Subject: Enclosed eight-channel liquid handling workstation

Dear design office,

Our regional public health laboratories pipette plates by hand and can't keep up in outbreak season. We are preparing a tender for an enclosed benchtop liquid handling workstation with an eight-channel pipette and a plate gripper. The framework would take 150 machines a year at no more than EUR 25,000 each.

It must hold eight ANSI/SLAS plates or tip boxes and reach every well of 96- and 384-well plates. It must also serve tube racks at 13.5 mm spacing, so the tip spacing has to change during a run. All eight channels draw the same volume, up to 125 µl. Our tips are 45 mm long with a 3.2 mm mouth, and eight together need up to 200 N to seat. The gripper carries 0.3 kg. Volumes will be checked to ISO 8655.

Our benches are 750 mm deep with shelves 850 mm above them, and each place is 1,100 mm wide. Nothing may project beyond that space, with the door open or shut. Two people must be able to carry the machine, so 70 kg is the limit. We need a front opening at least 750 mm wide and 350 mm high. A seated operator should move the door with one hand and no more than 20 N, and it must stay where it is left.

Rooms run from 15 to 35 °C. Staff wipe the inside with disinfectant and run 254 nm light between batches. They must see in, but no ultraviolet may reach them, and light and motion must stop when the door opens. A spill of 50 ml on the deck must not reach the electrics.

Supply is 230 V, at most 300 W. Our technicians must reach every fuse and plug without laying the machine on its side.

Kind regards,
Procurement, Regional Laboratory Service

The designer's answer:

**1. The loads that matter**

Seating tips is the worst load: 200 N upward on the head. The 0.3 kg plate weighs only 3 N. The machine must be stiff against a vertical push at any plate, yet leave the front open.

**2. Eight plates in two rows of four**

The nests stand at 164 mm pitch, in rows 289 mm apart. The outer wells of a 384-well plate span 3 × 164 + 23 × 4.5 = 596 mm, and X travels 638 mm. With the nozzles gathered to 4.5 mm, the row must shift 18 mm either way to cover all 16 wells. Y travels 331 mm, which carries it 21 mm past the middle of each nest row.

**3. An arm from the rear, steadied above the door**

A bridge with a rail at each side of the deck would be stiffer. Its front column would travel through the doorway, and its front rail would lie in the way of hands and spills. I choose a column on one driven rail at the rear, with an arm reaching forward.

The price is flexibility. At the front row the push acts 393 mm from the column, so 200 × 393 = 79 N m. The column plate is 150 × 15.88 mm (I = 50,000 mm⁴) and 187 mm free below the arm. It turns by 79,000 × 187 / (69,000 × 50,000) = 0.0043 rad, which alone lifts the head 1.7 mm. At the rear row the lever is 104 mm and the lift 0.12 mm. Tip boxes therefore belong in the rear row.

Two further guides share the load. One is a miniature rail on a beam between the rear posts. The other is a steady rail between the front posts, 653 mm up and clear of the opening, with a roller above and one below. Taken as hinged at its ends, the steady rail gives only 48 × 69,000 × 9,150 / 921³ = 39 N/mm at mid-span, so it reduces the lift but doesn't remove it.

**4. Drives matched to each axis**

Closed-loop steppers serve the price better than servos.

- **X:** 1.2 N m on a 20-tooth, 3 mm pitch pulley gives 1.2 × 2π / 0.06 × 0.95 = 119 N, and 85 N at 300 mm/s. About 15 kg brought to that speed in 0.1 s needs 45 N.
- **Y:** 0.45 N m on 15 teeth gives 60 N, and 40 N at 250 mm/s. About 7 kg needs 18 N. The 9 mm belt bears 100 N.
- **Z:** a belt would need a reducer to push 200 N. A ball screw of 4 mm lead gives 400 N at speed. It can stall at 840 N, so the driver limits the downward push to 200 N. A ball screw runs back under load, so this motor has a brake.

A pair of 608 bearings takes the Z thrust. A cage ledge takes the push from the nozzle carriers after 0.1 mm, so their 3 mm rods carry little of it.

**5. One motor for eight pistons**

All channels draw the same volume, so eight motors would buy nothing. Pistons of 2.6 mm displace 5.31 × 23.5 = 125 µl, and 2 mm more blows the tip out. The drive gives 160 N at a crawl. Another 9.5 mm downward pushes a stepped stripper, which at 9 mm spacing frees the tips a pair at a time.

An O-ring on each nozzle seals the tip, and a shoulder sets its height. Grip thus doesn't depend on how hard Z pushes. The module sits on two dowels and two screws for exchange.

**6. Spacing by a slotted cam**

A scissor linkage would add up the play of its joints. A cam plate places each nozzle by its own slot. Over 36 mm of lift it opens the pitch from 4.5 to 13.5 mm. The outer nozzles move 31.5 mm, so the outermost slots lean 41° from the vertical. Long acetal bushes, interleaved on three rods, keep the 4.4 mm thick carriers square.

**7. The gripper shares the head**

A second arm would cost another gantry. Two fingers beside the nozzles open to 119 mm and drop 35 mm, to 23 mm below the nozzle ends. Each grips with 12 N, so 0.3 kg needs a friction coefficient of only 2.9 / 24 = 0.12, or 0.13 as X starts; silicone on dry plastic gives over 0.5. Both screws hold without power. Mounted tips hang 16 mm lower than the dropped fingers, so they must be shed before a plate is gripped.

**8. A door that needs no room outside**

A hinged door would swing beyond the bench. A single sliding leaf covering the 393 mm opening would end at 488 + 393 = 881 mm, into the shelf. Two leaves telescope behind the fascia instead.

UV-blocking acrylic is light, but 890 mm of it grows 890 × 0.00007 × 20 = 1.2 mm over the temperature range, and more with moisture. Rollers locate each leaf at the left, and 4 mm stays free at the right. Balancers lift 17 N of the 23 N door, and plungers add 11 N of friction. The hand then needs about 6 + 11 = 17 N. A reed switch at each side cuts lamp and drives.

**9. Electrics below a closed deck**

Deck holes that a spill can reach are blind, ringed by a raised grommet, or filled by a screw or a pressed pin, and the X motor hangs from a raised cap bedded in silicone. The power supply, computer, X driver, ballast and fused motion board lie on a tray that draws out at the rear after two screws, on leads long enough to stay connected. The legs stand on a fixed floor, so the machine needn't be tipped. Cable chains carry power and data along X and Y, and a clamped flat cable follows Z.

**10. Making 150 a year**

- Panels, covers and tray: aluminium sheet, laser-cut and, but for the flat rear panel, folded. This needs no dies of its own and wants plain bends.
- Posts: one extrusion for all four corners. Its door grooves, wire duct and screw ports replace separate pieces.
- Column, arm, back plate, nests and most brackets: milled aluminium. The rail seats of the arm, and those of the back plate, are cut in one set-up and masked from paint.
- Panes: laser-cut acrylic.
- Nozzles, barbs and pistons: turned stainless steel; the pistons are also ground.
- Nozzle carriers and cam: milled brass. Shroud: sintered nylon, which avoids a mould.
- Bought: rails, ball screw, motors, belts, bearings, balancers, supply, computer and lamp.

**11. Assembly and service**

1. Join deck plate, legs and plinth shell; fit the X rail, motor and belt.
2. Set the column, then posts and rear beam. Tighten these with the column run to each end.
3. Dowel and screw the arm to the column.
4. Hang the Z axis; add gripper, head board, pipette module and cover.
5. Fit nests, door, lamp, steady rail, roof and panes.
6. Close the floor, fit the feet and slide in the tray.
7. Test earthing and interlock, teach the deck, weigh volumes.

**12. Check against the brief**

- Eight plates, 96 and 384 wells, 13.5 mm spacing: met. Eight tubes at that spacing span 94.5 mm between centres, so their rack must overhang the footprint of a plate. With a tip box to the left of a 384-well plate, the first three columns must be served at 9 mm spacing. At 4.5 mm the row shifts so far that a raised finger would meet the box.
- 125 µl: met by displacement, as the whole 25.5 mm stroke gives 135 µl and so covers the stretch of the air. ISO 8655 accuracy: to be tested.
- 200 N seating: met by the drive, with 400 N at speed. Lift of the arm at the front row: to be worked out with all guides, then tested; the column must be thicker if tips seat askew. Until then only four places can take tip boxes, which leaves the need for eight open.
- 0.3 kg payload: met by calculation.
- Space: met, at about 988 × 681 × 732 mm over door grip, inlet and screw heads. The 112 mm left in width and 69 mm in depth take the plugs.
- 70 kg: specified at 64 kg, as the pieces add up to an estimated 62 kg and 2 kg is allowed for the cables; to be weighed. Carrying isn't shown: only 17 mm is free under the plinth, so handholds must be added.
- Opening: met, 868 × 393 mm.
- Door force: 17 N calculated; this and holding to be tested.
- Room temperature: met for growth of the door leaves: 2.5 mm with moisture, plus 0.7 mm for coat and post setting, takes 3.2 of the 4 mm. Heat in the plinth at 35 °C has still to be worked out.
- Ultraviolet, interlock and spill: to be tested. X and Y have no brake, so their coasting after the cut must be calculated first.
- Wiping with disinfectant: to be tested, as alcohol can craze the cut edges of acrylic. So is the ageing of acrylic, acetal and belts under the lamp.
- 300 W: to be tested. The 10 A fuse rates the load at 240 W, about 280 W at the mains, but passes short peaks above that. The axes' joint peaks must be added up, and the driver currents capped if they pass 300 W.
- Service upright: met for the fuses, which are on the tray and in the mains inlet, and for the plugs on the tray and under the head cover. The connections behind the stop button, inlet and sockets lie above the fixed floor; reaching them through the tray's bay is to be tested. The tray needs some 390 mm behind the machine, more than a 750 mm bench leaves, so two people must lift the machine off, turn it round clear of the bench and set it back rear side foremost, and the tray is drawn out onto a trolley. The service instructions must forbid turning it on the bench: its feet stand 890 mm apart in width, so halfway round two of them would leave the bench, and some 64 kg could drop or trap a hand.
- EUR 25,000: not costed. The single driven rail, shared piston motor, steppers, folded sheet and common extrusion serve it.

Other weak spots: the Z motor passes 11 mm under the roof, so nothing heavy may stand on top. The finger pads are silicone, as nitrile would soon age under the lamp. Silicone tears more easily, so worn pads still need replacing.

design.py (build123d, millimetres) builds the pieces and their assembly, and ends with product, the parts list, where each made piece names the folder of its shop programs. Part 1 of 4:

FILE: design.py
"""Liquid handling workstation: a cantilever gantry with an eight-channel pipette and a plate gripper in a glazed enclosure."""

import math
from dataclasses import dataclass
from functools import cache, partial

from build123d import *


# Sizes are laid out from three datums, heights always from the bench. Each piece then takes its first fixing as its own origin.
LEFT, RIGHT, FRONT, BACK, DOWN, UP = (Vector(v) for v in ((-1, 0, 0), (1, 0, 0), (0, -1, 0), (0, 1, 0), (0, 0, -1), (0, 0, 1)))
BOTH = (-1, 1)

# Stock sheet and plate
thin, sheet, heavy, strip = 1.21, 1.52, 1.9, 3.04
plate_5, plate_6, plate_8, plate_10, plate_13, plate_16, plate_19 = 4.76, 6.35, 7.94, 9.53, 12.7, 15.88, 19.05

# ISO metric threads and screw heads
PITCH = {2: 0.4, 2.5: 0.45, 3: 0.5, 4: 0.7, 5: 0.8, 6: 1.0}
CLEAR = {2: 2.4, 2.5: 2.9, 3: 3.4, 4: 4.5, 5: 5.5, 6: 6.6}
CAP_HEAD = {2: 3.8, 2.5: 4.5, 3: 5.5, 4: 7, 5: 8.5}
COUNTERBORE = {2: 4.4, 2.5: 5, 3: 6.2, 4: 8, 5: 9.5}
KEY = {2: 1.5, 2.5: 2, 3: 2.5, 4: 3, 5: 4, 6: 5}
SMALL_KEY = {2.5: 1.5, 3: 2, 4: 2.5, 5: 3, 6: 4}
CAP, BUTTON, SUNK = "ISO4762", "ISO7380", "ISO10642"
lead_in, clinch_shank, standoff_d = 0.4, 5.4, 4.2
seat_depth, seat_play = 1, 0.4  # a profile rail lies in a milled seat, the first of a pair against its flank

# Plinth
half_w, half_d, height = 490, 325, 730
deck_z, skirt_z, relief_z = 95, 2, 17
foot_length, foot_slope = 97, 15
plate_top = deck_z - heavy
plate_bottom = plate_top - plate_10
floor_top = relief_z + sheet
leg_d, leg_length = 25, plate_bottom - floor_top
corner_legs = [(sx * 445, sy * 275) for sx in BOTH for sy in BOTH]
# The electrics lie on a tray that draws out at the rear, on two runners, while the machine stands on its feet
tray_half, tray_front, hatch_top, tray_face = 247, -60, 82, (265, 91)
runner, runner_t, runner_y = 12.7, 3.18, (-175, 315)
runner_x = tray_half + 0.5 + runner_t
tray_z = floor_top + runner_t
tray_top = tray_z + sheet
middle_legs = [(sx * 264, y) for sx in BOTH for y in (-160, 275)]
# Its leads leave in two bundles, each in a U between a clip on the tray and one on the floor, long enough for the tray to lie behind the machine
loom_tray, loom_floor, loom_bow, loom_d, loom_ring = (205, -42), (315, 135), -135, 16, 4.9
button_at = Vector(388, -half_d, 52)
inlet_at, inlet_cut = Vector(half_w, 170, 54), (27.5, 47.5)  # IEC 60320 C14 with switch and fuse
usb_at, usb_cut = Vector(half_w, 230, 53), (7, 14)
lan_at, lan_cut = Vector(-320, half_d, 53), (15, 19)
supply_at, computer_at, driver_at = (60, 245), (-150, 150), (-140, 265)
ballast_at, fan_at, motion_at = (120, 140), (-20, 140), (0, 40)
earth_studs = ((Vector(420, 60, relief_z), UP, sheet), (Vector(380, half_d, 55), FRONT, heavy), (Vector(215, 300, tray_z), UP, sheet))
motion_board, motion_holes, standoff = (170, 100), (160, 90), 10
board_t = 2
motion_plugs = {"supply": (68, 38), "fan": (46, 43), "trunk": (-12, 42), "x driver": (-38, 42), "x sensor": (-62, 43), "computer": (-78, -8),
                "left door": (-30, -43), "right door": (34, -43), "ballast": (-6, -43), "button": (58, -43)}

# Enclosure
opening, window_y, window_top, seam_z = 434, 274, 676, 488
frame_lip, side_pane_t, pane_t = 9, 4, 3
post_out, post_back = half_w - sheet - side_pane_t, 303
groove_width, grooves_y = 7, (317.5, 309)
post_ports, port_y, post_line, post_duct = (453.5, 468), 310, 460.75, (475, 317)
roof_z = 726
post_top = roof_z - plate_10
side_pane_half, side_pane_top, side_notch = half_d - 4.5, roof_z - 2, (11, 9)  # depth and width of the notch at each screw
fascia_r = 7
pane_gap, fascia_lap, tape_size = 2, 3.5, (856, 0.6, 25)  # the fascia pane has that gap to each post, and the fascia laps over it
lamp_lead_drop = 35  # from the screw of a lamp holder down to its wire hole
lamp_y, lamp_z, lamp_length = 294.5, 697, 849  # T5 tube on G5 holders, between the rear posts
steady_y, steady_z, steady_half = (-post_back, plate_16 - post_back), 653, 482
stile_in, stile_out, stile_length, stile_rebate = 396, 445, 153, 13
stile_z = seam_z + strip
roller_d, roller_t, roller_in, roller_z = 10, 3, 4.3, 54
# A leaf outgrows the frame by 2.5 with 20 K and 0.2 % of moisture, and the coat and the setting of the posts take 0.7 more
door_room = 4
# Two light plungers on its right keep the upper leaf on two rollers at its left, so that it grows to the right
leaf_shift = (door_room - roller_d / 2 + roller_in) / 2
groove_floors = (stile_out + door_room, stile_out + door_room - leaf_shift)
# Two rollers in a track of the left post locate the lower leaf and keep it square; its right edge floats
track_w, track_depth, guide_z, guide_sink = roller_d + 0.6, 2.6, 68, 1
plunger_length, plunger_z = 24, 30
rib_t, door_grip_out, door_rib_out, finger_room = 8, 35, 18, 25  # ISO 13854 gap for a finger
door_travel, leaf_height = (seam_z - deck_z, 190), post_top - rib_t - seam_z
catch_size, catch_x = (40, 4, 8.5), 360
cord_x, cord_y, lug_screws, reel_z, reel_size = 421, -295, 4, 555, (50, 70, 14)
# Each reed switch ends 2.3 from its magnet, with its axis 3 lower. It sees 9 mT with the door shut, and under 1 mT with the door 7 ajar
magnet_size, magnet_x, switch_lead, switch_size = (4, 6), stile_out - 5, 3, (5, 9, 10)
switch_z = stile_z + stile_length / 2 - door_travel[0] - switch_lead
switches = [Vector(s * magnet_x, -post_back, switch_z) for s in BOTH]

# Deck: ANSI/SLAS 1-2004 microplate footprint 127.76 x 85.48, wells at 9
plate_size, well_pitch = (127.76, 85.48), 9
nest_pocket, nest_size, nest_floor, nest_guide, nest_screws = (128.2, 85.9), (156, 104), 9, 5, 45
nest_columns, nest_rows = [-208 + 164 * k for k in range(4)], (-178, 111)
box_size, box_wall, rack_t = (146, 100), (5.5, 97), 12
deck_pin_at, deck_pin_d, deck_pin_length = Vector(479, 200, plate_bottom), 5, 40
box_height, tip_column, tip_length, tip_collar, tip_seat = 109, 6, 45, 4, 6
tip_mouth, tip_taper = 3.2, 1 / 14
nest_hollow = (70, 72, 5)

# X axis
x_range = (-155, 483)
x_rail_y, x_rail_x, bed_w = 215, (-436, 392), 25.4
x_rail_z = deck_z + plate_6
x_blocks = (-230, -124)
# Both belts are HTD 3M: X 15 wide on 20 teeth, Y 9 wide on 15 teeth, which bears 100 N
belt_pitch, belt_t, tooth_gap, tooth_depth = 3, 1.0, 2.05, 1.3
cap_top = deck_z + plate_5
x_belt_y, x_belt_z, x_pulleys = 263, cap_top + 9.5, (-396, 339)
x_pulley_r, x_belt_w, x_teeth = 9.17, 15, 20
x_motor_length, z_motor_length = 76, 94
motor_window = ((x_pulleys[0] - 29, x_pulleys[0] + 37), (x_belt_y - 29, x_belt_y + 29))
slide_pin_at, slide_end, belt_take_up = Vector(x_pulleys[1] + 20, x_belt_y, plate_top), x_pulleys[1] + 38, 6
beam_z, beam_y, beam_half = (335.3, 379.75), post_back - plate_13, 467
top_seat = beam_y + seat_depth
top_rail_z, top_rail_x, top_block_x = 356, (-365, 355), -170
cover_gap, cover_z, cover_half = 25, 330, 475
cover_y = beam_y - cover_gap - thin
jaw_x, jaw_y, jaw_bottom = (-200, -170), x_belt_y - 5.5, cap_top + 1  # the teeth of the free strand pass the jaw by 2.4
# A lug under the column foot has a buffer on each end, which meets a pin in the deck and may give by x_overrun
buffer_x, buffer_y, buffer_size, buffer_stud, buffer_pin, x_overrun = (-165, -135), 241, (15, 10), 10, (10, 35), 3
chain_at, x_chain_r, y_chain_r, chain_axis = (-12, 306), 45, 75, 7
x_chain_length, y_chain_length = 500, 460  # the ends of the travels take 465 and 405
tow_x, tow_z = -180, deck_z + 2 * x_chain_r

# Column and arm
foot_z = x_rail_z + 28
foot_x, foot_y = (-254, -96), (188, 266)
column_x, column_top = (-246, -96), 458
column_y = (x_rail_y - plate_16 / 2, x_rail_y + plate_16 / 2)
arm_x, arm_front, arm_bottom = (column_x[0] - plate_10, column_x[0]), -274.5, 329
spine_x, spine_front, spine_top = arm_x[1] - plate_19, -195, 402
joint_dowel, arm_dowels_z, foot_dowels_x = (5, 20), (336, 452), (-210, -104)
dowel_slot = (joint_dowel[0] + 1, joint_dowel[0] + 0.03)  # the second dowel of each joint stands in a slot that points at the first
y_range = (-145, 186)
y_rail_y, y_rails_z = (-190, 205), (342.5, 438.5)
y_belt_x, y_belt_z, y_pulleys = -265, 428, (-242.5, 248)
y_pulley_r, y_belt_w, y_teeth = 6.78, 9, 15
y_clamp_y = (-3, -3 + plate_19)
duct_x, duct_y, duct_height = (-285, -243), (-184, 205), 22
y_chain_x, y_chain_y, duct_hole_y = -266, 18, -28
mast_x, mast_w, mast_bottom, mast_slots = -238, 48, 454, ((473, 530), (545, 603))
wheel_d, wheel_t, wheel_hub = 42, 10, 13
wheels = [(x, steady_z + s * (plate_19 + wheel_d) / 2) for x, s in zip((-242, -177), BOTH)]
mast_y = (arm_front - plate_8, arm_front)

# Head: u to the right from the back plate's left face, v rearward from the cover's front
HEAD = Pos(arm_x[1] + 13, -126, 0)
head_w, head_d, head_z, head_skirt = 110, 144, (376, 611), 344
back_z = (274, 621)
vent_v, vent_z, vent = [53.5 + 20.5 * k for k in range(4)], [396 + 8 * k for k in range(16)], (10, 3.5)
z_range, z_back_off = (-126, 38), 3  # backed off from the upper stop, carried tips pass 9 over racked ones
z_rails_v, z_rail_z, z_seat = (19, 107), (290, 588), plate_10 - seat_depth
screw_u, screw_v, z_lead = 27, 63, 4
carriage_z, z_block_z = (455, 527), 491
wing_u, boss_u, boss_half = (z_seat + 13, 34.5), (10.5, 43), 22
nut_z, nut_flange = 513, 8
float_z = (290, carriage_z[0] + z_range[0])
thrust_z = nut_z + nut_flange + z_range[1]
thrust_top, thrust_spacer_t = thrust_z + 18, 2.5
thrust_nip = 0.4  # the outer rings stand that proud of their block, so that the cap clamps them; its screws are tightened to 0.3 N m
seat_z, seat_half, seat_ledge = (head_z[1], back_z[1]), 31.5, 613  # the Z motor on it ends 11 under the roof
coupling_z = (589, 615)
gussets_v, shelf_u, shelf_chain_v = (12, 100), -52, 126
z_driver_at, z_driver_size = (117, 528), (80, 50, 22)
head_board, head_board_at, head_holes = (36, 116), (21, 512), ((-13, -52), (13, -52), (-13, 6), (13, 6), (-13, 53))
head_plugs = {"trunk": (2, 52.5), "pistons": (-8.7, 44), "lift": (8.7, 44), "spacing": (-8.7, -25.5), "grip": (8.7, -25.5), "pressure": (0, -52.5)}
# The last loop of the trunk is a flat cable. It hangs from a clamp on an arm of the back plate to a clamp on the Z carriage, and rolls on a radius of 11 thicknesses
trunk_port, flat_size, flat_v, flat_z = (88, 596), (6.5, 1.3), 15, 600
cable_arm_u, cable_arm_v, cable_arm_z = 104.5, 51, (594, 608)
clamp_size, clamp_screws, clamps_z, stay_gap = (23, 9, strip), 14, (588, 528), 25

# Gripper above the fingers
lift_travel, grip_travel = 35, 21.5  # the pads close to 76; 18 brings them to the wall of an ANSI/SLAS plate, and more bends the fingers, at 9 N a millimetre
plate_wall = 82.94
lift_rail_v, lift_rail_z, lift_block_z = 130, (449, 527), 505
lift_u = (wing_u[1] + 10, wing_u[1] + 10 + plate_6)
lift_axis, lug_z = (60, 126.5), (516, 526)
grip_u, grip_rail_z, grip_screw_z = lift_u[1] + 10, 440, 411
middle_v, grip_block_w, carrier_w, grip_motor_v = head_d / 2, 49.5, (38, 61), 82.5
finger_z, finger_tip, pad_t = (242, 251, 290), 108, 1.5

# Pipette module, 125 microlitres: m to the right and w rearward from the axis of the piston screw inside its shroud
nozzle_u = 88
MODULE = HEAD * Pos(nozzle_u, middle_v, 0)
spine_m, spine_z, spine_neck = (-16, -16 + plate_6), (241, 498.5), 27.2
channels = [k - 3.5 for k in range(8)]
pitch_range, cam_travel, cam_pin_z, cam_guides_z = (4.5, 13.5), 18, 275, (264, 312)
cam_m, cam_shoulder = (spine_m[1] + 0.1, spine_m[1] + 0.1 + strip), 296
cam_lug_z, spacing_m, spacing_z, sensor_sink = (323, 331), 0.6, (356, 364), 1.7
nozzle_m, nozzle_z, nozzle_lock_z = 3, (230, 264), 251.5
nozzle_carrier_m, nozzle_carrier_z, carrier_t = (-6.3, 1.3, 7.3), (245, 258, 283.5), pitch_range[0] - 0.1
# Each carrier has a long bush on one of three rods, which passes through its neighbours; a fourth rod keeps it upright
rod_m, rods_z, steady_rod_z, rod_bore = -2.4, (279.5, 270.5, 264), 250, 3.03
slider_relief = (3.2, 7.5)  # bore and length
slider_d, slider_seat, slider_length = 4.8, 5.3, 3 * pitch_range[0] - 0.2
cage_w, cage_notch, cage_m, cage_top, ledge_m = (51.7, 57), 54.3, 12.8, 283, 5.2
shroud_m, shroud_neck, shroud_wall = 14.5, 29, 1.5
collar_z, collar_m = (346, 360), (-30, 19.5)
cylinders = sorted(s * w for s in BOTH for w in (11.5, 17, 25, 30.5))
block_z, block_m, block_half, shaft_w = (400, 444), 15, 44, 38
piston_d, piston_stroke, eject_stroke, piston_z = 2.6, 25.5, 9.5, (415.5, 473)  # 125 microlitres take 23.5 of the stroke, and the rest blows the tip out
gland_d, gland_length = piston_d + 1.7, 1.1  # squeezes the O-ring 2.5 x 1 by 15 %, and keeps it from travelling with the piston
bar_z, bush_length, bush_bore, bush_d = (460, 470), 19.5, 4.07, 7.03
ejector_d, ejector_m, ejector_w, ejector_gap, spring_floor = 4, 9.8, 21, 0.5, 418
ejector_bore, clip_groove, bridge_half = ejector_d + 0.1, 3.2, block_half + 1
clip_z = block_z[1] + eject_stroke - ejector_gap
stripper_z, stripper_step = nozzle_z[0] + tip_seat + 0.2, 0.8
piston_motor_z, lift_motor_z = spine_z[1] + 8, carriage_z[1] + 8
port_z, gasket_size, gasket_seat = 405.6, (27, 8, 2), 1.6
tube_bows = (17, 27.5, 37.5, 48)  # how far out each pair of air tubes hangs in the flare
sensor_board, sensor_board_z, sensor_plug = (86, 34), 397, (35, -9)
sensor_holes = [(x, port_z - sensor_board_z) for x in (-39, 0, 39)]


@dataclass(frozen=True)
class Guide:
    """A profile rail and its block, to the HIWIN catalogue."""
    rail_w: float
    rail_h: float
    pitch: float
    screw: float
    grip: float
    block_w: float
    block_l: float
    block_h: float
    gap: float
    along: float
    across: float
    thread: float


HGH15 = Guide(15, 15, 60, 4, 9.7, 34, 61.4, 28, 4.3, 26, 26, 5)
MGN15H = Guide(15, 10, 40, 3, 5.5, 32, 58.8, 16, 4, 25, 25, 4)
MGN12H = Guide(12, 8, 25, 3, 3.5, 27, 45.4, 13, 3, 20, 20, 3.5)
MGN9H = Guide(9, 6.5, 20, 3, 3, 20, 39.9, 10, 2, 16, 15, 3)
MGN9C = Guide(9, 6.5, 20, 3, 3, 20, 28.9, 10, 2, 10, 15, 3)
NEMA = {23: (57, 47.14, 38.1, 5), 17: (42, 31, 22, 4.5), 11: (28, 23, 22, 3.5), 8: (20, 16, 15, 2.5)}  # frame, hole square, pilot, depth of the holes
LEAD_NUT = {5: (8, 8, (17, 9, 2.5), 6.5), 3.5: (6, 7, (14, 7, 2), 5)}  # body diameter and length, flange, screws from the middle
FIXINGS, TAPPED = [], []


@dataclass(eq=False)
class Fixing:
    """A set of like screws: the seats of their heads, the way they go in, and the grip from the seat to the tapped face."""
    body: str
    datum: Location
    standard: str
    d: float
    length: float
    way: Vector
    seats: list
    grip: float

    def __post_init__(self):
        self.seats = [Vector(s) for s in self.seats]
        self.size = f"{self.standard} M{self.d:g}x{self.length:g}"
        self.name = {CAP: "Cap", BUTTON: "Button", SUNK: "Countersunk"}[self.standard] + f" screw M{self.d:g}x{self.length:g}"
        before = sum(len(f.seats) for f in FIXINGS if f.size == self.size)
        self.copies = [f"{self.name}-{before + k + 1}" for k in range(len(self.seats))]
        self.place = self.datum * Pos(self.seats[0])
        FIXINGS.append(self)


def nut_fixing(body, datum, screw, at, way, along):
    """The two screws in the flange of a lead nut, which is set true to its lead screw before they are tightened."""
    _, _, (_, _, t), reach = LEAD_NUT[screw]
    return Fixing(body, datum, CAP, 2, 6, way, [Vector(at) - way * t + along * s * reach for s in BOTH], t)


def square(a, b, da, db=None):
    return [(a + i * da / 2, b + j * (db or da) / 2) for i in BOTH for j in BOTH]


def row(span, pitch, count):
    """Evenly spaced places, centred in the span."""
    return [sum(span) / 2 + (k - (count - 1) / 2) * pitch for k in range(count)]


def around(middle, size):
    return (middle - size / 2, middle + size / 2)


on_frame, on_column, on_y = partial(Fixing, "frame", Pos()), partial(Fixing, "column", Pos()), partial(Fixing, "y carriage", HEAD)
on_z, on_lift, on_module = partial(Fixing, "z carriage", HEAD), partial(Fixing, "gripper", HEAD), partial(Fixing, "z carriage", MODULE)
corners = [(sx, sy) for sy in BOTH for sx in BOTH]
nests = [(x, y) for y in nest_rows for x in nest_columns]
box_at = Vector(nest_columns[0], nest_rows[1], deck_z + nest_floor)
x_holes, top_holes = row(x_rail_x, HGH15.pitch, 13), row(top_rail_x, MGN15H.pitch, 18)
y_holes, z_holes = row(y_rail_y, MGN12H.pitch, 16), row(z_rail_z, MGN12H.pitch, 12)
lift_holes, grip_holes = row(carriage_z, MGN9H.pitch, 4), row((0, head_d), MGN9C.pitch, 6)
grip_rail_v = around(middle_v, 2 * grip_block_w + MGN9C.block_l)
stop_d, stop_length, rail_stop_length, stop_stud = 8, 18, 4, 5
sensor_size = (20, 8, 6.5)
chain_end, chain_holes = (26, 16, 12), 6

# Set screws and all screws in moving links go in with medium threadlocker
# M5 screws in the 5 mm walls of the posts are tightened to 2.5 N m only
# Fixings of the plinth
leg_fix = on_frame(SUNK, 6, 20, DOWN, [(x, y, plate_top) for x, y in corner_legs + middle_legs], plate_10)
floor_fix = on_frame(BUTTON, 6, 12, UP, [(x, y, relief_z) for x, y in middle_legs], sheet)
runner_fix = on_frame(BUTTON, 3, 4, UP, [(s * (runner_x - 8), y, relief_z) for s in BOTH for y in row(runner_y, 225, 3)], sheet)
tray_fix = on_frame(BUTTON, 4, 8, FRONT, [(s * (tray_face[0] - 8), half_d + sheet, 55) for s in BOTH], sheet)
supply_fix = on_frame(BUTTON, 4, 6, UP, [(x, y, tray_z) for x, y in square(*supply_at, 150, 50)], sheet)
computer_fix = on_frame(BUTTON, 3, 6, UP, [(x, y, tray_z) for x, y in square(*computer_at, 75)], sheet)
driver_fix = on_frame(BUTTON, 4, 6, UP, [(driver_at[0] + s * 52, driver_at[1], tray_z) for s in BOTH], sheet)
ballast_fix = on_frame(BUTTON, 3, 6, UP, [(ballast_at[0] + s * 52, ballast_at[1], tray_z) for s in BOTH], sheet)
fan_fix = on_frame(BUTTON, 4, 12, UP, [(x, y, tray_z) for x, y in square(*fan_at, 50)], sheet)
motion_fix = on_frame(BUTTON, 3, 6, DOWN, [(x, y, tray_z + standoff + board_t) for x, y in square(*motion_at, *motion_holes)], board_t)
clip_t, loom_reach = 1.5, loom_d / 2 + 8
tray_clip_fix = on_frame(BUTTON, 3, 6, DOWN, [(s * (loom_tray[0] + loom_reach), loom_tray[1], tray_z + standoff + clip_t) for s in BOTH], clip_t)
floor_clip_fix = on_frame(BUTTON, 3, 6, DOWN, [(s * (loom_floor[0] + loom_reach), loom_floor[1], relief_z + standoff + clip_t) for s in BOTH], clip_t)
inlet_fix = on_frame(SUNK, 3, 10, LEFT, [inlet_at + (3, s * 20, 0) for s in BOTH], 3 + heavy)
deck_earth_at = Vector(400, 200, plate_bottom)
deck_earth_fix = on_frame(CAP, 4, 6, UP, [deck_earth_at + DOWN * 1.3], 1.3)

# Fixings of the enclosure and the deck
post_washer = 0.6
post_fix = on_frame(CAP, 5, 25, UP, [(sx * a, sy * port_y, plate_bottom - post_washer) for sx, sy in corners for a in post_ports], deck_z - plate_bottom + post_washer)
crown_fix = on_frame(SUNK, 5, 20, DOWN, [(sx * a, sy * port_y, roof_z) for sx, sy in corners for a in post_ports], plate_10)
roof_x = row((0, 0), 218, 5)
fascia_fix = on_frame(BUTTON, 4, 10, DOWN, [(x, -port_y, roof_z + sheet + heavy) for x in roof_x], sheet + heavy)
roof_fix = on_frame(BUTTON, 4, 8, DOWN, [(x, port_y, roof_z + sheet) for x in roof_x], sheet)
side_fix = {s: on_frame(BUTTON, 4, 10, LEFT * s, [(s * half_w, sy * 314, z) for sy in BOTH for z in (118, 700)], sheet + side_pane_t) for s in BOTH}
rear_fix = on_frame(BUTTON, 4, 6, FRONT, [(s * post_line, half_d + sheet, z) for s in BOTH for z in (120, 410, 700)], sheet)
holder_fix = on_frame(CAP, 3, 10, BACK, [(s * post_line, post_back - 4, lamp_z) for s in BOTH], 4)
steady_fix = on_frame(CAP, 5, 22, FRONT, [(s * x, steady_y[1], steady_z) for s in BOTH for x in (post_line, 475.5)], plate_16)
door_stop_fix = on_frame(CAP, 3, 8, FRONT, [(s * 440, -post_back, stile_z - door_travel[1] - 1.5) for s in BOTH], 0)
reel_fix = {s: on_frame(CAP, 4, 20, FRONT, [(s * post_line, reel_size[2] - post_back, z) for z in around(reel_z, 56)], reel_size[2]) for s in BOTH}
door_lug_fix = {s: Fixing("lower leaf", Pos(), SUNK, 3, 10, UP, [(s * cord_x + t * lug_screws, -grooves_y[0], seam_z) for t in BOTH], strip) for s in BOTH}
nest_fix = on_frame(SUNK, 4, 16, DOWN, [(x + s * nest_screws, y, deck_z + nest_floor) for x, y in nests for s in BOTH], nest_floor + heavy)
box_fix = {s: Fixing("frame", Pos(box_at), BUTTON, 3, 8, FRONT * s, [(x, s * box_size[1] / 2, z) for x in (-64, 0, 64) for z in (box_wall[0] + 4, box_wall[1] - 4)], thin) for s in BOTH}

# Fixings of the X axis
x_rail_fix = on_frame(CAP, 4, 25, DOWN, [(x, x_rail_y, x_rail_z + HGH15.grip) for x in x_holes], HGH15.grip + plate_6 + heavy)
x_motor_fix = on_frame(CAP, 4, 10, UP, [(x, y, deck_z - 5) for x, y in square(x_pulleys[0], x_belt_y, NEMA[23][1])], 5)
motor_cap_fix = on_frame(BUTTON, 4, 12, DOWN, [(x, y, cap_top) for x, y in square(sum(motor_window[0]) / 2, x_belt_y, 78, 52)], plate_5 + heavy)
x_idler_fix = on_frame(BUTTON, 5, 25, DOWN, [(x_pulleys[1], x_belt_y, x_belt_z + 11.5)], x_belt_z + 11.5 - cap_top)
slide_fix = on_frame(BUTTON, 4, 12, DOWN, [(slide_pin_at.X + 4, x_belt_y + s * 9, cap_top) for s in BOTH], plate_5 + heavy)
x_sensor_fix = on_frame(CAP, 3, 10, DOWN, [(jaw_x[0] + x_range[0] - x_overrun - 14, x_belt_y, cap_top + sensor_size[2])], sensor_size[2])
x_chain_fix = on_frame(BUTTON, 3, 10, DOWN, [(chain_at[0] + s * chain_holes, chain_at[1], deck_z + 2) for s in BOTH], 2 + heavy)
buffers_at = [Vector(x, buffer_y, x_belt_z) for x in buffer_x]
x_stops_at = [Vector(buffer_x[k] + x_range[k] + s * (buffer_size[1] + buffer_pin[0] / 2), buffer_y, plate_top) for k, s in enumerate(BOTH)]
rail_stop_at = Vector(x_blocks[0] + x_range[0] - x_overrun - (HGH15.block_l + stop_d) / 2, x_rail_y, x_rail_z + HGH15.rail_h)
bush_size = {"lead": (4.2, 6, deck_z - plate_bottom, 1), "trunk": (5.6, 9, deck_z - plate_bottom, 4), "post": (3.6, 6, 5, 1), "head": (15, 20, plate_10, 1)}  # bore, hole, wall, rim
trunk_hole, sensor_wire_hole = (300, chain_at[1]), (x_sensor_fix.seats[0].X + 8, x_belt_y)
bushed = {"lead": [(s * x, y) for x, y in ((post_line, -post_duct[1]), post_duct) for s in BOTH], "trunk": [trunk_hole]}
lamp_leads = [Vector(s * post_line, post_back, lamp_z - lamp_lead_drop) for s in BOTH]
door_leads = [Vector(s * post_line, -post_back, switch_z) for s in BOTH]
beam_fix = on_frame(CAP, 5, 20, BACK, [(s * post_line, beam_y, z) for s in BOTH for z in (346, 369)], plate_13)
top_rail_fix = on_frame(CAP, 3, 10, BACK, [(x, top_seat - MGN15H.grip, top_rail_z) for x in top_holes], MGN15H.grip)
cover_fix = on_frame(BUTTON, 3, 6, BACK, [(s * 415, cover_y, z) for s in BOTH for z in (373, 365)], thin)

# Fixings of the column and the arm
foot_fix = on_column(CAP, 4, 12, DOWN, [(x, y, foot_z + 7.5) for b in x_blocks for x, y in square(b, x_rail_y, HGH15.along)], 7.5)
column_fix = on_column(CAP, 5, 20, UP, [(x, x_rail_y, foot_z + 5.5) for x in (-230, -190, -164, -124)], plate_13 - 5.5)
jaw_fix = on_column(CAP, 4, 20, DOWN, [(x, jaw_y + 4, foot_z + plate_13) for x in row(jaw_x, 19, 2)], plate_13)
buffer_lug_fix = on_column(CAP, 5, 20, DOWN, [(x, buffer_y, foot_z + plate_13) for x in row(buffer_x, 19, 2)], plate_13)
x_clamp_y = (x_belt_y + x_pulley_r, x_belt_y + x_pulley_r + plate_6)
x_clamp_fix = on_column(CAP, 3, 12, FRONT, [(x, x_clamp_y[1], x_belt_z + 12.5) for x in row(jaw_x, 8, 2)], plate_6)
tow_fix = on_column(BUTTON, 3, 8, FRONT, [(tow_x + s * 9, column_y[1] + strip, tow_z - 25) for s in BOTH], strip)
x_tow_fix = on_column(BUTTON, 3, 6, DOWN, [(tow_x + s * chain_holes, chain_at[1], tow_z + 2) for s in BOTH], 2)
stay_y = (top_seat - MGN15H.block_h - 6.5, top_seat - MGN15H.block_h)
stay_block_fix = on_column(SUNK, 3, 10, BACK, [(x, stay_y[0], z) for x, z in square(top_block_x, top_rail_z, MGN15H.along)], 6.5)
stay_fix = on_column(CAP, 5, 40, FRONT, [(top_block_x + s * 12, column_y[1] + 31, 319) for s in BOTH], 31)
arm_fix = on_column(CAP, 5, 20, RIGHT, [(arm_x[0], x_rail_y, z) for z in (349, 390, 412, 442)], plate_10)
y_rail_fix = on_column(CAP, 3, 8, LEFT, [(arm_x[1] + MGN12H.grip, y, z) for z in y_rails_z for y in y_holes], MGN12H.grip)
y_motor_fix = on_column(CAP, 3, 14, RIGHT, [(arm_x[0] - 0.5, y, z) for y, z in square(y_pulleys[1], y_belt_z, NEMA[17][1])], plate_10 + 0.5)
y_idler_fix = on_column(CAP, 4, 22, RIGHT, [(arm_x[0] - 17, y_pulleys[0], y_belt_z)], 17)
y_sensor_fix = on_column(CAP, 3, 10, RIGHT, [(spine_x - sensor_size[2], y_clamp_y[1] + y_range[1] + 16, 374)], sensor_size[2])
y_stops_at = [Vector(spine_x, y_clamp_y[k] + y_range[k] + s * stop_d / 2, 362) for k, s in enumerate(BOTH)]
arm_mid = sum(arm_x) / 2
duct_fix = on_column(BUTTON, 3, 6, DOWN, [(arm_mid, y, column_top + thin) for y in row(duct_y, 115, 4)], thin)
y_chain_fix = on_column(BUTTON, 3, 8, DOWN, [(y_chain_x, y_chain_y + s * chain_holes, column_top + thin + 2) for s in BOTH], 2 + thin)
mast_foot_fix = on_column(CAP, 4, 12, DOWN, [(arm_mid, y, column_top + 6) for y in (-240, -205)], 6)
mast_fix = on_column(CAP, 3, 16, FRONT, [(arm_mid - 1.5, arm_front + 12, z) for z in (492, 515)], 12)
wheel_fix = on_column(BUTTON, 5, 20, BACK, [(x, mast_y[0] - wheel_hub, z) for x, z in wheels], wheel_hub)
clip_fix = on_column(BUTTON, 3, 6, FRONT, [(-212, column_y[1] + 1.5, z) for z in (250, 350)], 1.5)
arm_clip_fix = on_column(BUTTON, 3, 6, RIGHT, [(arm_x[0] - 1.5, y, 437) for y in (57.5, 157.5)], 1.5)

# Fixings of the Y carriage
y_block_fix = on_y(CAP, 3, 10, LEFT, [(7, v, z) for b in y_rails_z for v, z in square(z_rails_v[1], b, MGN12H.along)], 7)
y_clamp_v = sum(y_clamp_y) / 2 - HEAD.position.Y
y_bracket_fix = on_y(CAP, 4, 20, LEFT, [(plate_10, y_clamp_v, z) for z in (310.5, 321.5)], plate_10)
y_strand = y_belt_z - y_pulley_r - belt_t
y_belt_u = y_belt_x - HEAD.position.X
y_clamp_fix = on_y(CAP, 3, 10, DOWN, [(y_belt_u - 9, y_clamp_v + s * 5, y_strand + 4) for s in BOTH], 4)
z_rail_fix = on_y(CAP, 3, 8, LEFT, [(z_seat + MGN12H.grip, v, z) for v in z_rails_v for z in z_holes], MGN12H.grip)
rail_end_fix = on_y(CAP, 3, 12, LEFT, [(plate_10 + 6.5, v, z_rail_z[0] - 7.5) for v in z_rails_v], 6.5)
float_fix = on_y(CAP, 4, 16, RIGHT, [(0, screw_v + s * 9, 302) for s in BOTH], plate_10)
thrust_fix = on_y(CAP, 5, 20, RIGHT, [(0, screw_v + s * 16.5, thrust_z + 7) for s in BOTH], plate_10)
thrust_cap_fix = on_y(CAP, 3, 8, DOWN, [(screw_u + 6, screw_v + s * 16, thrust_top + strip) for s in BOTH], strip + thrust_nip)
seat_fix = on_y(SUNK, 4, 16, DOWN, [(plate_10 / 2, screw_v + s * 11.5, seat_z[1]) for s in BOTH], seat_z[1] - seat_ledge)
z_motor_fix = on_y(CAP, 4, 10, DOWN, [(u, v, seat_z[1] + 5) for u, v in square(screw_u, screw_v, NEMA[23][1])], 5)
z_sensor_fix = on_y(CAP, 3, 10, LEFT, [(plate_10 + sensor_size[2], 36.5, nut_z + z_range[1] + 16)], sensor_size[2])
z_driver_fix = on_y(BUTTON, 3, 8, RIGHT, [(-2, z_driver_at[0], z) for z in around(z_driver_at[1], z_driver_size[0] + 8)], 2)
gusset_fix = on_y(SUNK, 3, 16, LEFT, [(plate_10, v + plate_13 / 2, z) for v in gussets_v for z in (594.5, 602.5)], plate_10)
shelf_fix = on_y(SUNK, 3, 8, DOWN, [(u, v + plate_13 / 2, head_z[1]) for v in gussets_v for u in (-44, -20)], strip)
y_chain_u = y_chain_x - HEAD.position.X
y_tow_fix = on_y(BUTTON, 3, 6, DOWN, [(y_chain_u, shelf_chain_v + s * chain_holes, head_z[1] + 2) for s in BOTH], 2)
head_cover_fix = {s: on_y(BUTTON, 3, 6, FRONT * s, [(plate_10 / 2, middle_v + s * middle_v, z) for z in (372, 487, 602)], sheet) for s in BOTH}
cable_arm_fix = on_y(BUTTON, 3, 12, RIGHT, [(0, v, sum(cable_arm_z) / 2) for v in (29, 38)], plate_10)
upper_clamp_fix = on_y(SUNK, 3, 6, LEFT, [(cable_arm_u + clamp_size[2], v, clamps_z[0]) for v in around(flat_v, clamp_screws)], clamp_size[2])

# Fixings of the Z carriage and the gripper
z_block_fix = on_z(CAP, 3, 12, LEFT, [(wing_u[0] + 9, v, z) for b in z_rails_v for v, z in square(b, z_block_z, MGN12H.along)], 9)
ball_nut_fix = on_z(CAP, 4, 12, DOWN, [(screw_u, screw_v + s * 16, nut_z + 3.5) for s in BOTH], 3.5)
dock_u = (boss_u[1], nozzle_u + spine_m[0])
dock_fix = on_z(CAP, 4, 20, LEFT, [(boss_u[1] + 13, v, z) for v, z in square(screw_v, 486, 34, 42)], 13)
board_stay_fix = on_z(CAP, 3, 12, DOWN, [(sum(wing_u) / 2, v, carriage_z[1] + 6) for v in (19, 26)], 6)
head_board_u = wing_u[1] + standoff
board_posts = [Vector(wing_u[1], head_board_at[0] + a, head_board_at[1] + b) for a, b in head_holes]
head_board_fix = on_z(BUTTON, 3, 6, LEFT, [board_posts[k] + RIGHT * (standoff + board_t) for k in (0, 1, 4)], board_t)
cable_stay_u = head_board_u + board_t + stay_gap + strip
cable_stay_fix = on_z(BUTTON, 3, 8, LEFT, [(cable_stay_u, p.Y, p.Z) for p in board_posts[2:4]], strip)
lower_clamp_fix = on_z(SUNK, 3, 6, LEFT, [(cable_stay_u + clamp_size[2], v, clamps_z[1]) for v in around(flat_v, clamp_screws)], clamp_size[2])
lift_rail_fix = on_z(CAP, 3, 8, LEFT, [(wing_u[1] + MGN9H.grip, lift_rail_v, z) for z in lift_holes], MGN9H.grip)
lift_bracket_fix = on_z(CAP, 3, 14, DOWN, [(sum(wing_u) / 2, v, lift_motor_z) for v in (117, 137)], 8)
lift_motor_fix = on_z(CAP, 2.5, 8, UP, [(u, v, lift_motor_z - 5.2) for u, v in square(*lift_axis, NEMA[11][1])], 5.2)
lift_sensor_fix = on_z(CAP, 3, 10, DOWN, [(lift_u[0] - 16, 106, carriage_z[1] + sensor_size[2])], sensor_size[2])
lift_nose_z = 517
lift_stop_at = Vector(wing_u[1], z_rails_v[1], lift_nose_z - lift_travel - stop_d / 2)
lift_block_fix = on_lift(CAP, 3, 6, LEFT, [(lift_u[0] + 3.5, v, z) for v, z in square(lift_rail_v, lift_block_z, MGN9H.across, MGN9H.along)], 3.5)
lug_fix = on_lift(CAP, 3, 20, LEFT, [(lift_u[1] + 14.5, lift_axis[1] + s * 9, sum(lug_z) / 2) for s in BOTH], 14.5)
lift_nut_fix = nut_fixing("gripper", HEAD, 5, (*lift_axis, lug_z[1]), DOWN, RIGHT)
grip_rail_fix = on_lift(CAP, 3, 8, LEFT, [(lift_u[1] + MGN9C.grip, v, grip_rail_z) for v in grip_holes], MGN9C.grip)
grip_stop_fix = on_lift(CAP, 3, 6, LEFT, [(lift_u[1], grip_rail_v[k] + s * CAP_HEAD[3] / 2, grip_rail_z + 7.5) for k, s in enumerate(BOTH)], 0)
grip_mount_v = (grip_motor_v, grip_motor_v + 6)
grip_mount_fix = on_lift(SUNK, 3, 12, RIGHT, [(lift_u[0], sum(grip_mount_v) / 2, grip_screw_z + s * 12) for s in BOTH], plate_6)
grip_motor_fix = on_lift(CAP, 2, 8, FRONT, [(u, grip_mount_v[1], z) for u, z in square(grip_u, grip_screw_z, NEMA[8][1])], 6)
grip_sensor_fix = on_lift(CAP, 3, 12, LEFT, [(lift_u[1] + sensor_size[2], 131, grip_rail_z + MGN9C.block_w / 2 + 16)], sensor_size[2])
FINGERS = {-1: "front finger", 1: "rear finger"}
carrier_fix = {s: Fixing(FINGERS[s], HEAD, CAP, 3, 6, LEFT, [(grip_u + 3.5, v, z) for v, z in square(middle_v + s * grip_block_w, grip_rail_z, MGN9C.along, MGN9C.across)], 3.5) for s in BOTH}
finger_fix = {s: Fixing(FINGERS[s], HEAD, BUTTON, 3, 12, FRONT * s, [(grip_u + 4, middle_v + s * (carrier_w[1] + plate_6), z) for z in (425.5, grip_rail_z)], plate_6) for s in BOTH}
nut_lug = 8
grip_nut_fix = {s: nut_fixing(FINGERS[s], HEAD, 3.5, (grip_u, middle_v + s * (grip_block_w + nut_lug / 2), grip_screw_z), FRONT * s, UP) for s in BOTH}

# Fixings of the pipette module
module_fix = on_module(SUNK, 4, 16, LEFT, [(spine_m[1], s * 22, 483) for s in BOTH], plate_6)
dowels = [(s * 11, 483) for s in BOTH]
cage_fix = on_module(BUTTON, 3, 12, RIGHT, [(spine_m[0], s * sum(cage_w) / 2, z) for s in BOTH for z in (244.5, 255)], plate_6)
spacing_bracket_fix = on_module(SUNK, 3, 12, RIGHT, [(spine_m[0], s * 15.2, sum(spacing_z) / 2) for s in BOTH], plate_6)
spacing_motor_fix = on_module(CAP, 2, 10, UP, [(m, w, spacing_z[0]) for m, w in square(spacing_m, 0, NEMA[8][1])], 8)
spacing_sensor_fix = on_module(CAP, 3, 10, LEFT, [(spine_m[1] - sensor_sink + sensor_size[2], -14, cam_shoulder + cam_travel + 16)], sensor_size[2])
cam_lug_fix = Fixing("cam", MODULE, CAP, 2, 16, LEFT, [(cam_m[1] + 13.3, s * 6, sum(cam_lug_z) / 2) for s in BOTH], 13.3)
spacing_nut_fix = nut_fixing("cam", MODULE, 3.5, (spacing_m, 0, cam_lug_z[1]), DOWN, RIGHT)
block_fix = on_module(SUNK, 4, 12, RIGHT, [(spine_m[0], w, 409) for w in (-shaft_w, 0, shaft_w)], plate_6)
seal_fix = on_module(BUTTON, 3, 8, DOWN, [(-5.8, w, block_z[1] + strip) for w in (-27, 0, 27)], strip)
sensor_board_fix = on_module(BUTTON, 3, 6, LEFT, [(block_m + board_t, w, port_z) for w, _ in sensor_holes], board_t)
keeper_fix = Fixing("pistons", MODULE, BUTTON, 3, 6, DOWN, [(8, s * 27, bar_z[1] + thin) for s in BOTH], thin)
piston_nut_fix = nut_fixing("pistons", MODULE, 5, (0, 0, bar_z[1]), DOWN, RIGHT)
bridge_fix = on_module(CAP, 3, 14, DOWN, [(sum(spine_m) / 2, s * 33, piston_motor_z) for s in BOTH], 8)
piston_motor_fix = on_module(CAP, 2.5, 8, UP, [(m, w, piston_motor_z - 5.2) for m, w in square(0, 0, NEMA[11][1])], 5.2)
piston_sensor_fix = on_module(CAP, 3, 10, FRONT, [(8, bridge_half + sensor_size[2], piston_motor_z - 3)], sensor_size[2])
stripper_fix = Fixing("ejector", MODULE, CAP, 2, 6, UP, [(ejector_m, s * ejector_w, spine_z[0] - 1.7) for s in BOTH], 1.7)
collar_mid = sum(collar_z) / 2
collar_fix = {s: on_module(CAP, 3, 12, FRONT * s, [(sum(spine_m) / 2, s * (shroud_neck + 4.7), collar_mid)], shroud_neck + 4.7 - spine_neck) for s in BOTH}
latch_fix = {s: on_module(CAP, 2.5, 12, FRONT * s, [((shroud_m + collar_m[1]) / 2, s * (shroud_neck + plate_8), collar_mid)], plate_8) for s in BOTH}
SENSORS = (x_sensor_fix, y_sensor_fix, z_sensor_fix, lift_sensor_fix, grip_sensor_fix, spacing_sensor_fix, piston_sensor_fix)


# Features
def about(fix):
    """Puts the origin of the piece at the first seat of its fixing."""
    return Locations(-fix.seats[0])


def towards(at, way, x_dir=None):
    """A place at a point, with its z along a direction."""
    return Plane(origin=at, z_dir=way, x_dir=x_dir).location


def outline(*corners):
    """A sketch through corners (a, b) or (a, b, radius)."""
    with BuildSketch() as sketch:
        with BuildLine():
            Polyline([c[:2] for c in corners], close=True)
        make_face()
        for a, b, r in (c for c in corners if len(c) > 2):
            fillet(sketch.vertices().sort_by_distance((a, b, 0))[0], r)
    return sketch.sketch


def symmetric(*half):
    """The corners of an outline from those of its right half."""
    return [*half, *((-c[0], *c[1:]) for c in reversed(half))]


def rounded(a, b, r):
    return outline(*((p, q, r) for p, q in ((a[0], b[0]), (a[1], b[0]), (a[1], b[1]), (a[0], b[1]))))


def slots(middles, length, width, angle=0):
    with BuildSketch() as sketch, Locations(*middles):
        SlotOverall(length, width, rotation=angle)
    return sketch.sketch


def block(x, y, z, mode=Mode.ADD):
    x, y, z = sorted(x), sorted(y), sorted(z)
    with Locations((x[0], y[0], z[0])):
        Box(x[1] - x[0], y[1] - y[0], z[1] - z[0], align=Align.MIN, mode=mode)


def prism(sketch, axis, span, mode=Mode.ADD):
    """Extrudes a sketch in (y, z), (x, z) or (x, y) over a span of the third axis."""
    low, high = sorted(span)
    plane = {"x": Plane.YZ.offset(low), "y": Plane.XZ.offset(-high), "z": Plane.XY.offset(low)}[axis]
    add(extrude(plane * sketch, high - low, dir=plane.z_dir, mode=Mode.PRIVATE), mode=mode)


def rounds(points, way, d, length, mode=Mode.ADD):
    with Locations(*(towards(p, way) for p in points)):
        Cylinder(d / 2, length, align=(Align.CENTER, Align.CENTER, Align.MIN), mode=mode)


def holes(points, way, d, depth):
    rounds(points, way, d, depth, Mode.SUBTRACT)


def sinks(points, way, mouth, d):
    with Locations(*(towards(p, way) for p in points)):
        Cone(mouth / 2, d / 2, (mouth - d) / 2, align=(Align.CENTER, Align.CENTER, Align.MIN), mode=Mode.SUBTRACT)


def seats(points, way, d, depth):
    """Reamed or bored holes with a lead-in."""
    holes(points, way, d, depth)
    sinks(points, way, d + 2 * lead_in, d)


def clearance(*fixes, recess=0, only=slice(None), sunk=True):
    """Clearance holes over the grip of the screws, with a counterbore of that depth or a countersink."""
    for f in fixes:
        holes(f.seats[only], f.way, CLEAR[f.d], f.grip)
        if recess:
            holes(f.seats[only], -f.way, COUNTERBORE[f.d], recess)
        if f.standard == SUNK and sunk:
            sinks(f.seats[only], f.way, 2.24 * f.d, CLEAR[f.d])


def threads(points, way, d, depth, through=False):
    """Tapped holes; a blind one goes on at the core size."""
    holes(points, way, d, depth)
    if not through:
        holes(points, way, round(d - PITCH[d], 2), depth + 2 * PITCH[d])
    with Locations(*(towards(p, way) for p in points)) as places:
        TAPPED.extend((p.position, Vector(way), d, depth) for p in places.locations)


def tapped(*fixes, through=0, only=slice(None)):
    for f in fixes:
        depth = through or math.ceil(2 * (f.length - f.grip + 1.5 * PITCH[f.d])) / 2
        threads([s + f.way * f.grip for s in f.seats[only]], f.way, f.d, depth, bool(through))


def nut_seat(fix, screw, depth):
    """A hole that leaves a lead nut 0.2 of play, and the tapped holes for its flange."""
    seats([(fix.seats[0] + fix.seats[1]) / 2 + fix.way * fix.grip], fix.way, LEAD_NUT[screw][0] + 0.2, depth)
    tapped(fix, through=depth)


def rail_seat(span, middle, width, first, r):
    """The outline (along, across) of the seat of a rail."""
    low, high = around(middle, width)
    return (span[0] - r, span[1] + r), (low - (0 if first else seat_play), high + seat_play)


def flange(start, end, inward, along, length, t, r=None):
    """A right-angled bend and its leg. start to end is the sharp outer corner, inward lies in the base, along in the leg."""
    r = r or t
    with BuildSketch() as section:
        with Locations((r + t, r + t)):
            Circle(r + t)
            Circle(r, mode=Mode.SUBTRACT)
        Rectangle(r + t, r + t, align=Align.MIN, mode=Mode.INTERSECT)
        with Locations((0, r + t)):
            Rectangle(t, length - r - t, align=Align.MIN)
    plane, run = Plane(origin=start, x_dir=inward, z_dir=inward.cross(along)), Vector(end) - Vector(start)
    add(extrude(plane * section.sketch, run.length, dir=run.normalized(), mode=Mode.PRIVATE))


def turned(*profile):
    """A solid of revolution about z through (radius, z) corners."""
    with BuildPart() as part:
        revolve(Plane.XZ * outline(*profile), Axis.Z)
    return part.part

# Plinth
def make_plinth_shell():
    """Top and four skirts in one blank, bedded on the deck plate in silicone. The corners are welded and dressed before coating"""
    edge = 2 * heavy
    with BuildPart() as part, Locations((0, 0, -deck_z)):
        block((-half_w + edge, half_w - edge), (-half_d + edge, half_d - edge), (plate_top, deck_z))
        for s in BOTH:
            flange((-half_w + edge, s * half_d, deck_z), (half_w - edge, s * half_d, deck_z), FRONT * s, DOWN, edge + 1, heavy)
            flange((s * half_w, -half_d + edge, deck_z), (s * half_w, half_d - edge, deck_z), LEFT * s, DOWN, edge + 1, heavy)
            for axis, half, end, face in (("y", half_w, half_w, half_d), ("x", half_d, half_d - heavy - 0.45, half_w)):
                toe = half - foot_length
                skirt = symmetric((toe - foot_slope, relief_z, 6), (toe, skirt_z, 4), (end, skirt_z), (end, deck_z - edge - 1))
                prism(outline(*skirt), axis, (s * face, s * (face - heavy)))
        clearance(post_fix, nest_fix, motor_cap_fix, slide_fix, x_chain_fix, inlet_fix, sunk=False)
        prism(rounded(*motor_window, 2), "z", (plate_top, deck_z), Mode.SUBTRACT)
        prism(rounded((x_rail_x[0] - 0.6, x_rail_x[1] + 0.6), around(x_rail_y, bed_w + 1.2), 1), "z", (plate_top, deck_z), Mode.SUBTRACT)
        holes([slide_pin_at], UP, 5.5, heavy)
        holes(x_stops_at, UP, buffer_pin[0] + 0.5, heavy)
        holes([deck_pin_at], UP, deck_pin_d + 0.5, deck_pin_length)
        cable_holes(deck_z, heavy)
        holes([button_at], BACK, 22.2, heavy)
        holes(earth_studs[1][:1], FRONT, 4, heavy)
        for at, (w, h) in ((inlet_at, inlet_cut), (usb_at, usb_cut)):
            block((half_w - heavy, half_w), around(at.Y, w), around(at.Z, h), Mode.SUBTRACT)
        block(around(lan_at.X, lan_cut[0]), (half_d - heavy, half_d), around(lan_at.Z, lan_cut[1]), Mode.SUBTRACT)
        prism(rounded(around(0, 2 * tray_half + 3), (0, hatch_top), 2), "y", (half_d - heavy, half_d), Mode.SUBTRACT)
        holes([s + FRONT * sheet for s in tray_fix.seats], FRONT, clinch_shank, heavy)
    return part.part


def cable_holes(top, depth):
    for kind, places in bushed.items():
        holes([(*p, top) for p in places], DOWN, bush_size[kind][1], depth)


def make_deck_plate():
    """The chassis that carries nests, rail and posts."""
    with BuildPart() as part, Locations((0, 0, -plate_top)):
        span = (plate_bottom, plate_top)
        prism(rounded((4 - half_w, half_w - 4), (4 - half_d, half_d - 4), 4), "z", span)
        for x in row((0, 0), 222, 4):
            prism(rounded(around(x, 192), (-135, 70), 20), "z", span, Mode.SUBTRACT)
        for s in BOTH:
            prism(rounded(around(s * 220, 380), (-290, -205), 20), "z", span, Mode.SUBTRACT)
        prism(rounded(*motor_window, 2), "z", span, Mode.SUBTRACT)
        clearance(leg_fix, post_fix)
        tapped(x_rail_fix, through=plate_10)
        tapped(nest_fix, motor_cap_fix, slide_fix, x_chain_fix, deck_earth_fix)
        seats(x_stops_at, DOWN, buffer_pin[0] - 0.01, plate_10)
        seats([deck_pin_at + UP * plate_10], DOWN, deck_pin_d - 0.01, plate_10)
        seats([slide_pin_at], DOWN, 4.99, 6)
        cable_holes(plate_top, plate_10)
    return part.part


def make_leg():
    r = leg_d / 2
    with BuildPart() as part:
        add(turned((0, 0), (r - 0.5, 0), (r, 0.5), (r, leg_length - 0.5), (r - 0.5, leg_length), (0, leg_length)))
        threads([(0, 0, 0)], UP, 6, 13)
        threads([(0, 0, leg_length)], DOWN, 6, 13)
    return part.part


def make_plinth_floor():
    """Closes the plinth from below, in front of the electrics tray and on both sides of it. It never needs to come off"""
    x, y, span, bay = half_w - 3, half_d - 3, (relief_z, floor_top), runner_x - runner - 8
    edge = y - 2 * sheet
    with BuildPart() as part, Locations((0, 0, -relief_z)):
        prism(outline(*symmetric((x, -edge), (x, edge), (bay, edge, 3), (bay, tray_front + 10, 10))), "z", span)
        flange((-x, -y, relief_z), (x, -y, relief_z), BACK, UP, 14, sheet)
        for s in BOTH:
            flange((s * (tray_face[0] + 5), y, relief_z), (s * x, y, relief_z), FRONT, UP, 14, sheet)
        clearance(floor_fix, runner_fix)
        holes([(*p, relief_z) for p in corner_legs], UP, CLEAR[6], sheet)
        holes([(s.X, s.Y, relief_z) for s in floor_clip_fix.seats], UP, standoff_d, sheet)
        holes(earth_studs[0][:1], UP, 4, sheet)
        prism(rounded(around(x_pulleys[0], 59), around(x_belt_y, 59), 3), "z", span, Mode.SUBTRACT)
        prism(slots([(a, -235) for a in row((-300, -60), 12, 16)], 44, 4, 90), "z", span, Mode.SUBTRACT)
    return part.part


def make_tray_runner():
    """Stock angle. It guides the tray, and lifts the screw heads under it clear of the floor"""
    with BuildPart() as part, Locations((runner_x, -sum(runner_y) / 2, -floor_top)):
        block((-runner_x, runner - runner_x), runner_y, (floor_top, tray_z))
        block((-runner_x, runner_t - runner_x), runner_y, (floor_top, floor_top + runner))
        tapped(runner_fix, through=runner_t, only=slice(3))
    return part.part


def make_electrics_tray():
    """Carries all the electrics. With the two screws of its vented face undone it draws right out, and lays every fuse, relay, plug and unit open"""
    edge, face, (wide, top) = 2 * sheet, (half_d, half_d + sheet), tray_face
    x, front, rear = tray_half - edge, tray_front + edge, face[1] - edge
    with BuildPart() as part, Locations((0, 0, -tray_z)):
        block((-x, x), (front, rear), (tray_z, tray_top))
        for s in BOTH:
            flange((s * tray_half, front + 1, tray_z), (s * tray_half, rear - 4, tray_z), LEFT * s, UP, 20, sheet)
        flange((1 - x, tray_front, tray_z), (x - 1, tray_front, tray_z), BACK, UP, 11, sheet)
        flange((-x, face[1], tray_z), (x, face[1], tray_z), FRONT, UP, 12, sheet)
        prism(rounded((-wide, wide), (tray_z + 11, top), 3), "y", face)
        prism(slots([(a, 60) for a in row((0, 0), 12, 30)], 36, 4, 90), "y", face, Mode.SUBTRACT)
        clearance(tray_fix, supply_fix, computer_fix, driver_fix, ballast_fix, fan_fix)
        holes([(s.X, s.Y, tray_z) for s in motion_fix.seats + tray_clip_fix.seats], UP, standoff_d, sheet)
        holes(earth_studs[2][:1], UP, 4, sheet)
        prism(slots([(a, fan_at[1]) for a in row(around(fan_at[0], 0), 7, 6)], 44, 4, 90), "z", (tray_z, tray_top), Mode.SUBTRACT)
    return part.part


def make_motion_board():
    with BuildPart() as part:
        prism(rounded(around(0, motion_board[0]), around(0, motion_board[1]), 3), "z", (0, board_t))
        holes([(*p, 0) for p in square(0, 0, *motion_holes)], UP, 3.2, board_t)
    return part.part


# Enclosure
def post_section(sx, sy):
    """One extrusion for all four corners: two door grooves, a roller track, a cable duct and two screw ports. The inside is"""
    lip, wall = half_w - frame_lip - 0.2, half_d - 4
    section = [(opening, half_d), (lip, half_d), (lip, half_d - 1.7), (post_out, half_d - 1.7), (post_out, post_back), (opening, post_back)]
    track = around(stile_out - roller_in, track_w)
    for y, floor in sorted(zip(grooves_y, groove_floors)):
        near, far = around(y, groove_width)
        undercut = [(track[1], far), (track[1], far + track_depth), (track[0], far + track_depth), (track[0], far)] if y == grooves_y[0] else []
        section += [(opening, near), (floor, near), (floor, far), *undercut, (opening, far)]
    inner = groove_floors[0] + 2
    duct = outline(*((sx * a, sy * b, 1) for a, b in ((inner, 308), (post_out - 5, 308), (post_out - 5, wall), (inner, wall))))
    with BuildSketch() as void:
        add(duct)
        with Locations(*((sx * a, sy * port_y) for a in post_ports)):
            Circle(4.5, mode=Mode.SUBTRACT)
    return outline(*((sx * a, sy * b) for a, b in section)), void.sketch


def post_origin(sx, sy):
    return Vector(sx * post_ports[0], sy * port_y, deck_z)


def make_post(sx, sy):
    skin, duct = post_section(sx, sy)
    mine = lambda fix: [s + fix.way * fix.grip for s in fix.seats if s.X * sx > 0 and s.Y * sy > 0]
    with BuildPart() as part, Locations(-post_origin(sx, sy)):
        prism(skin, "z", (deck_z, post_top))
        prism(duct, "z", (deck_z, post_top), Mode.SUBTRACT)
        holes(mine(post_fix), UP, 4.2, post_top - deck_z)
        threads(mine(post_fix), UP, 5, 16, True)
        threads(mine(crown_fix), DOWN, 5, 13, True)
        groove_wall = grooves_y[1] - groove_width / 2 - post_back
        walls = [(side_fix[sx], 5), (rear_fix, 4), (beam_fix, 5), (steady_fix, 5), (reel_fix[sx], 5), (holder_fix, 5), (door_stop_fix, groove_wall)]
        for fix, wall in walls:
            if mine(fix):
                threads(mine(fix), fix.way, fix.d, wall, True)
        if sy < 0:
            threads([switches[sx > 0]], FRONT, switch_size[0], groove_wall, True)
            holes([door_leads[sx > 0]], FRONT, bush_size["post"][1], 5)
        else:
            holes([p + DOWN * lamp_lead_drop for p in mine(holder_fix)], BACK, bush_size["post"][1], 5)
    return part.part


make_front_left_post, make_front_right_post, make_rear_left_post, make_rear_right_post = (partial(make_post, *c) for c in corners)


def make_side_frame():
    fix, edge = side_fix[1], 2 * sheet
    y, top = half_d - edge, height - edge
    with BuildPart() as part, about(fix):
        prism(outline(*symmetric((window_y, window_top, 2), (window_y, deck_z), (y, deck_z), (y, top))), "x", (half_w - sheet, half_w))
        for s in BOTH:
            flange((half_w, s * half_d, deck_z), (half_w, s * half_d, top), FRONT * s, LEFT, frame_lip, sheet)
        flange((half_w, -y, height), (half_w, y, height), DOWN, LEFT, frame_lip, sheet)
        clearance(fix)
    return part.part


def make_side_pane():
    """Stands on the deck. Its notches leave the acrylic room to grow with heat and moisture, and the screws of the frame are tightened to 0.4 N m only"""
    span, (depth, width) = (post_out, post_out + side_pane_t), side_notch
    with BuildPart() as part, about(side_fix[1]):
        prism(rounded((-side_pane_half, side_pane_half), (deck_z, side_pane_top), 2), "x", span)
        prism(slots([(math.copysign(side_pane_half, s.Y), s.Z) for s in side_fix[1].seats], 2 * depth, width), "x", span, Mode.SUBTRACT)
    return part.part


def make_roof_beam():
    """Ties two posts together at the top; the front one is the upper stop of the door"""
    with BuildPart() as part, about(fascia_fix):
        block((-478, 478), around(-port_y, plate_19), (post_top, roof_z))
        clearance(crown_fix, only=slice(4))
        tapped(fascia_fix, through=plate_10)
    return part.part


def make_fascia():
    x, face, top = half_w - frame_lip - 0.3, -half_d - heavy, fascia_fix.seats[0].Z
    with BuildPart() as part, about(fascia_fix):
        front = symmetric((opening - fascia_lap, window_top, 1), (opening - fascia_lap, seam_z), (x, seam_z), (x, top - fascia_r - heavy))
        prism(outline(*front), "y", (face, -half_d))
        flange((-x, face, top), (x, face, top), DOWN, BACK, 32, heavy, fascia_r)
        clearance(fascia_fix)
    return part.part


def make_steady_rail():
    """Ties the front posts together; the rollers of the mast run on it and under it."""
    with BuildPart() as part, about(steady_fix):
        block((-steady_half, steady_half), steady_y, around(steady_z, plate_19))
        clearance(steady_fix)
    return part.part


def make_fascia_pane():
    """It hangs on foam tape, which lets it grow, and ends a finger's room above the grip of the raised door"""
    with BuildPart() as part:
        prism(rounded(around(0, 2 * (opening - pane_gap)), (rib_t + finger_room, post_top - seam_z), 1), "y", (0, pane_t))
    return part.part


def make_roof():
    x, top, edge, end = half_w - frame_lip - 0.5, roof_z + sheet, 2 * sheet, post_back - 5
    with BuildPart() as part, about(roof_fix):
        block((-x, x), (fascia_r - half_d, half_d - 0.3), (roof_z, top))
        for s in BOTH:
            block((s * (x - edge), s * x), (-end - 2, end + 2), (roof_z, top), Mode.SUBTRACT)
            for t in BOTH:
                block((s * (x - edge - 2), s * x), (t * end, t * (end + 2)), (roof_z, top), Mode.SUBTRACT)
            flange((s * x, -end, top), (s * x, end, top), LEFT * s, DOWN, 20, sheet)
        clearance(roof_fix, fascia_fix)
    return part.part


def make_rear_panel():
    x = half_w - frame_lip - 0.3
    with BuildPart() as part, about(rear_fix):
        prism(rounded((-x, x), (deck_z, roof_z + sheet), 2), "y", (half_d, half_d + sheet))
        clearance(rear_fix)
    return part.part


def make_door_pane():
    """Two leaves stand behind the fascia when the door is raised. The upper rests on the lugs of the lower, and comes down with it as far as its stops. The door's make is"""
    waist, shoulder = stile_in + stile_rebate - 0.3, strip + stile_length + 0.3
    with BuildPart() as part:
        edge = symmetric((waist, 0), (waist, shoulder, 0.5), (stile_out, shoulder, 2), (stile_out, leaf_height, 2))
        prism(outline(*edge), "y", (plate_6 / 2 - pane_t, plate_6 / 2))
    return part.part
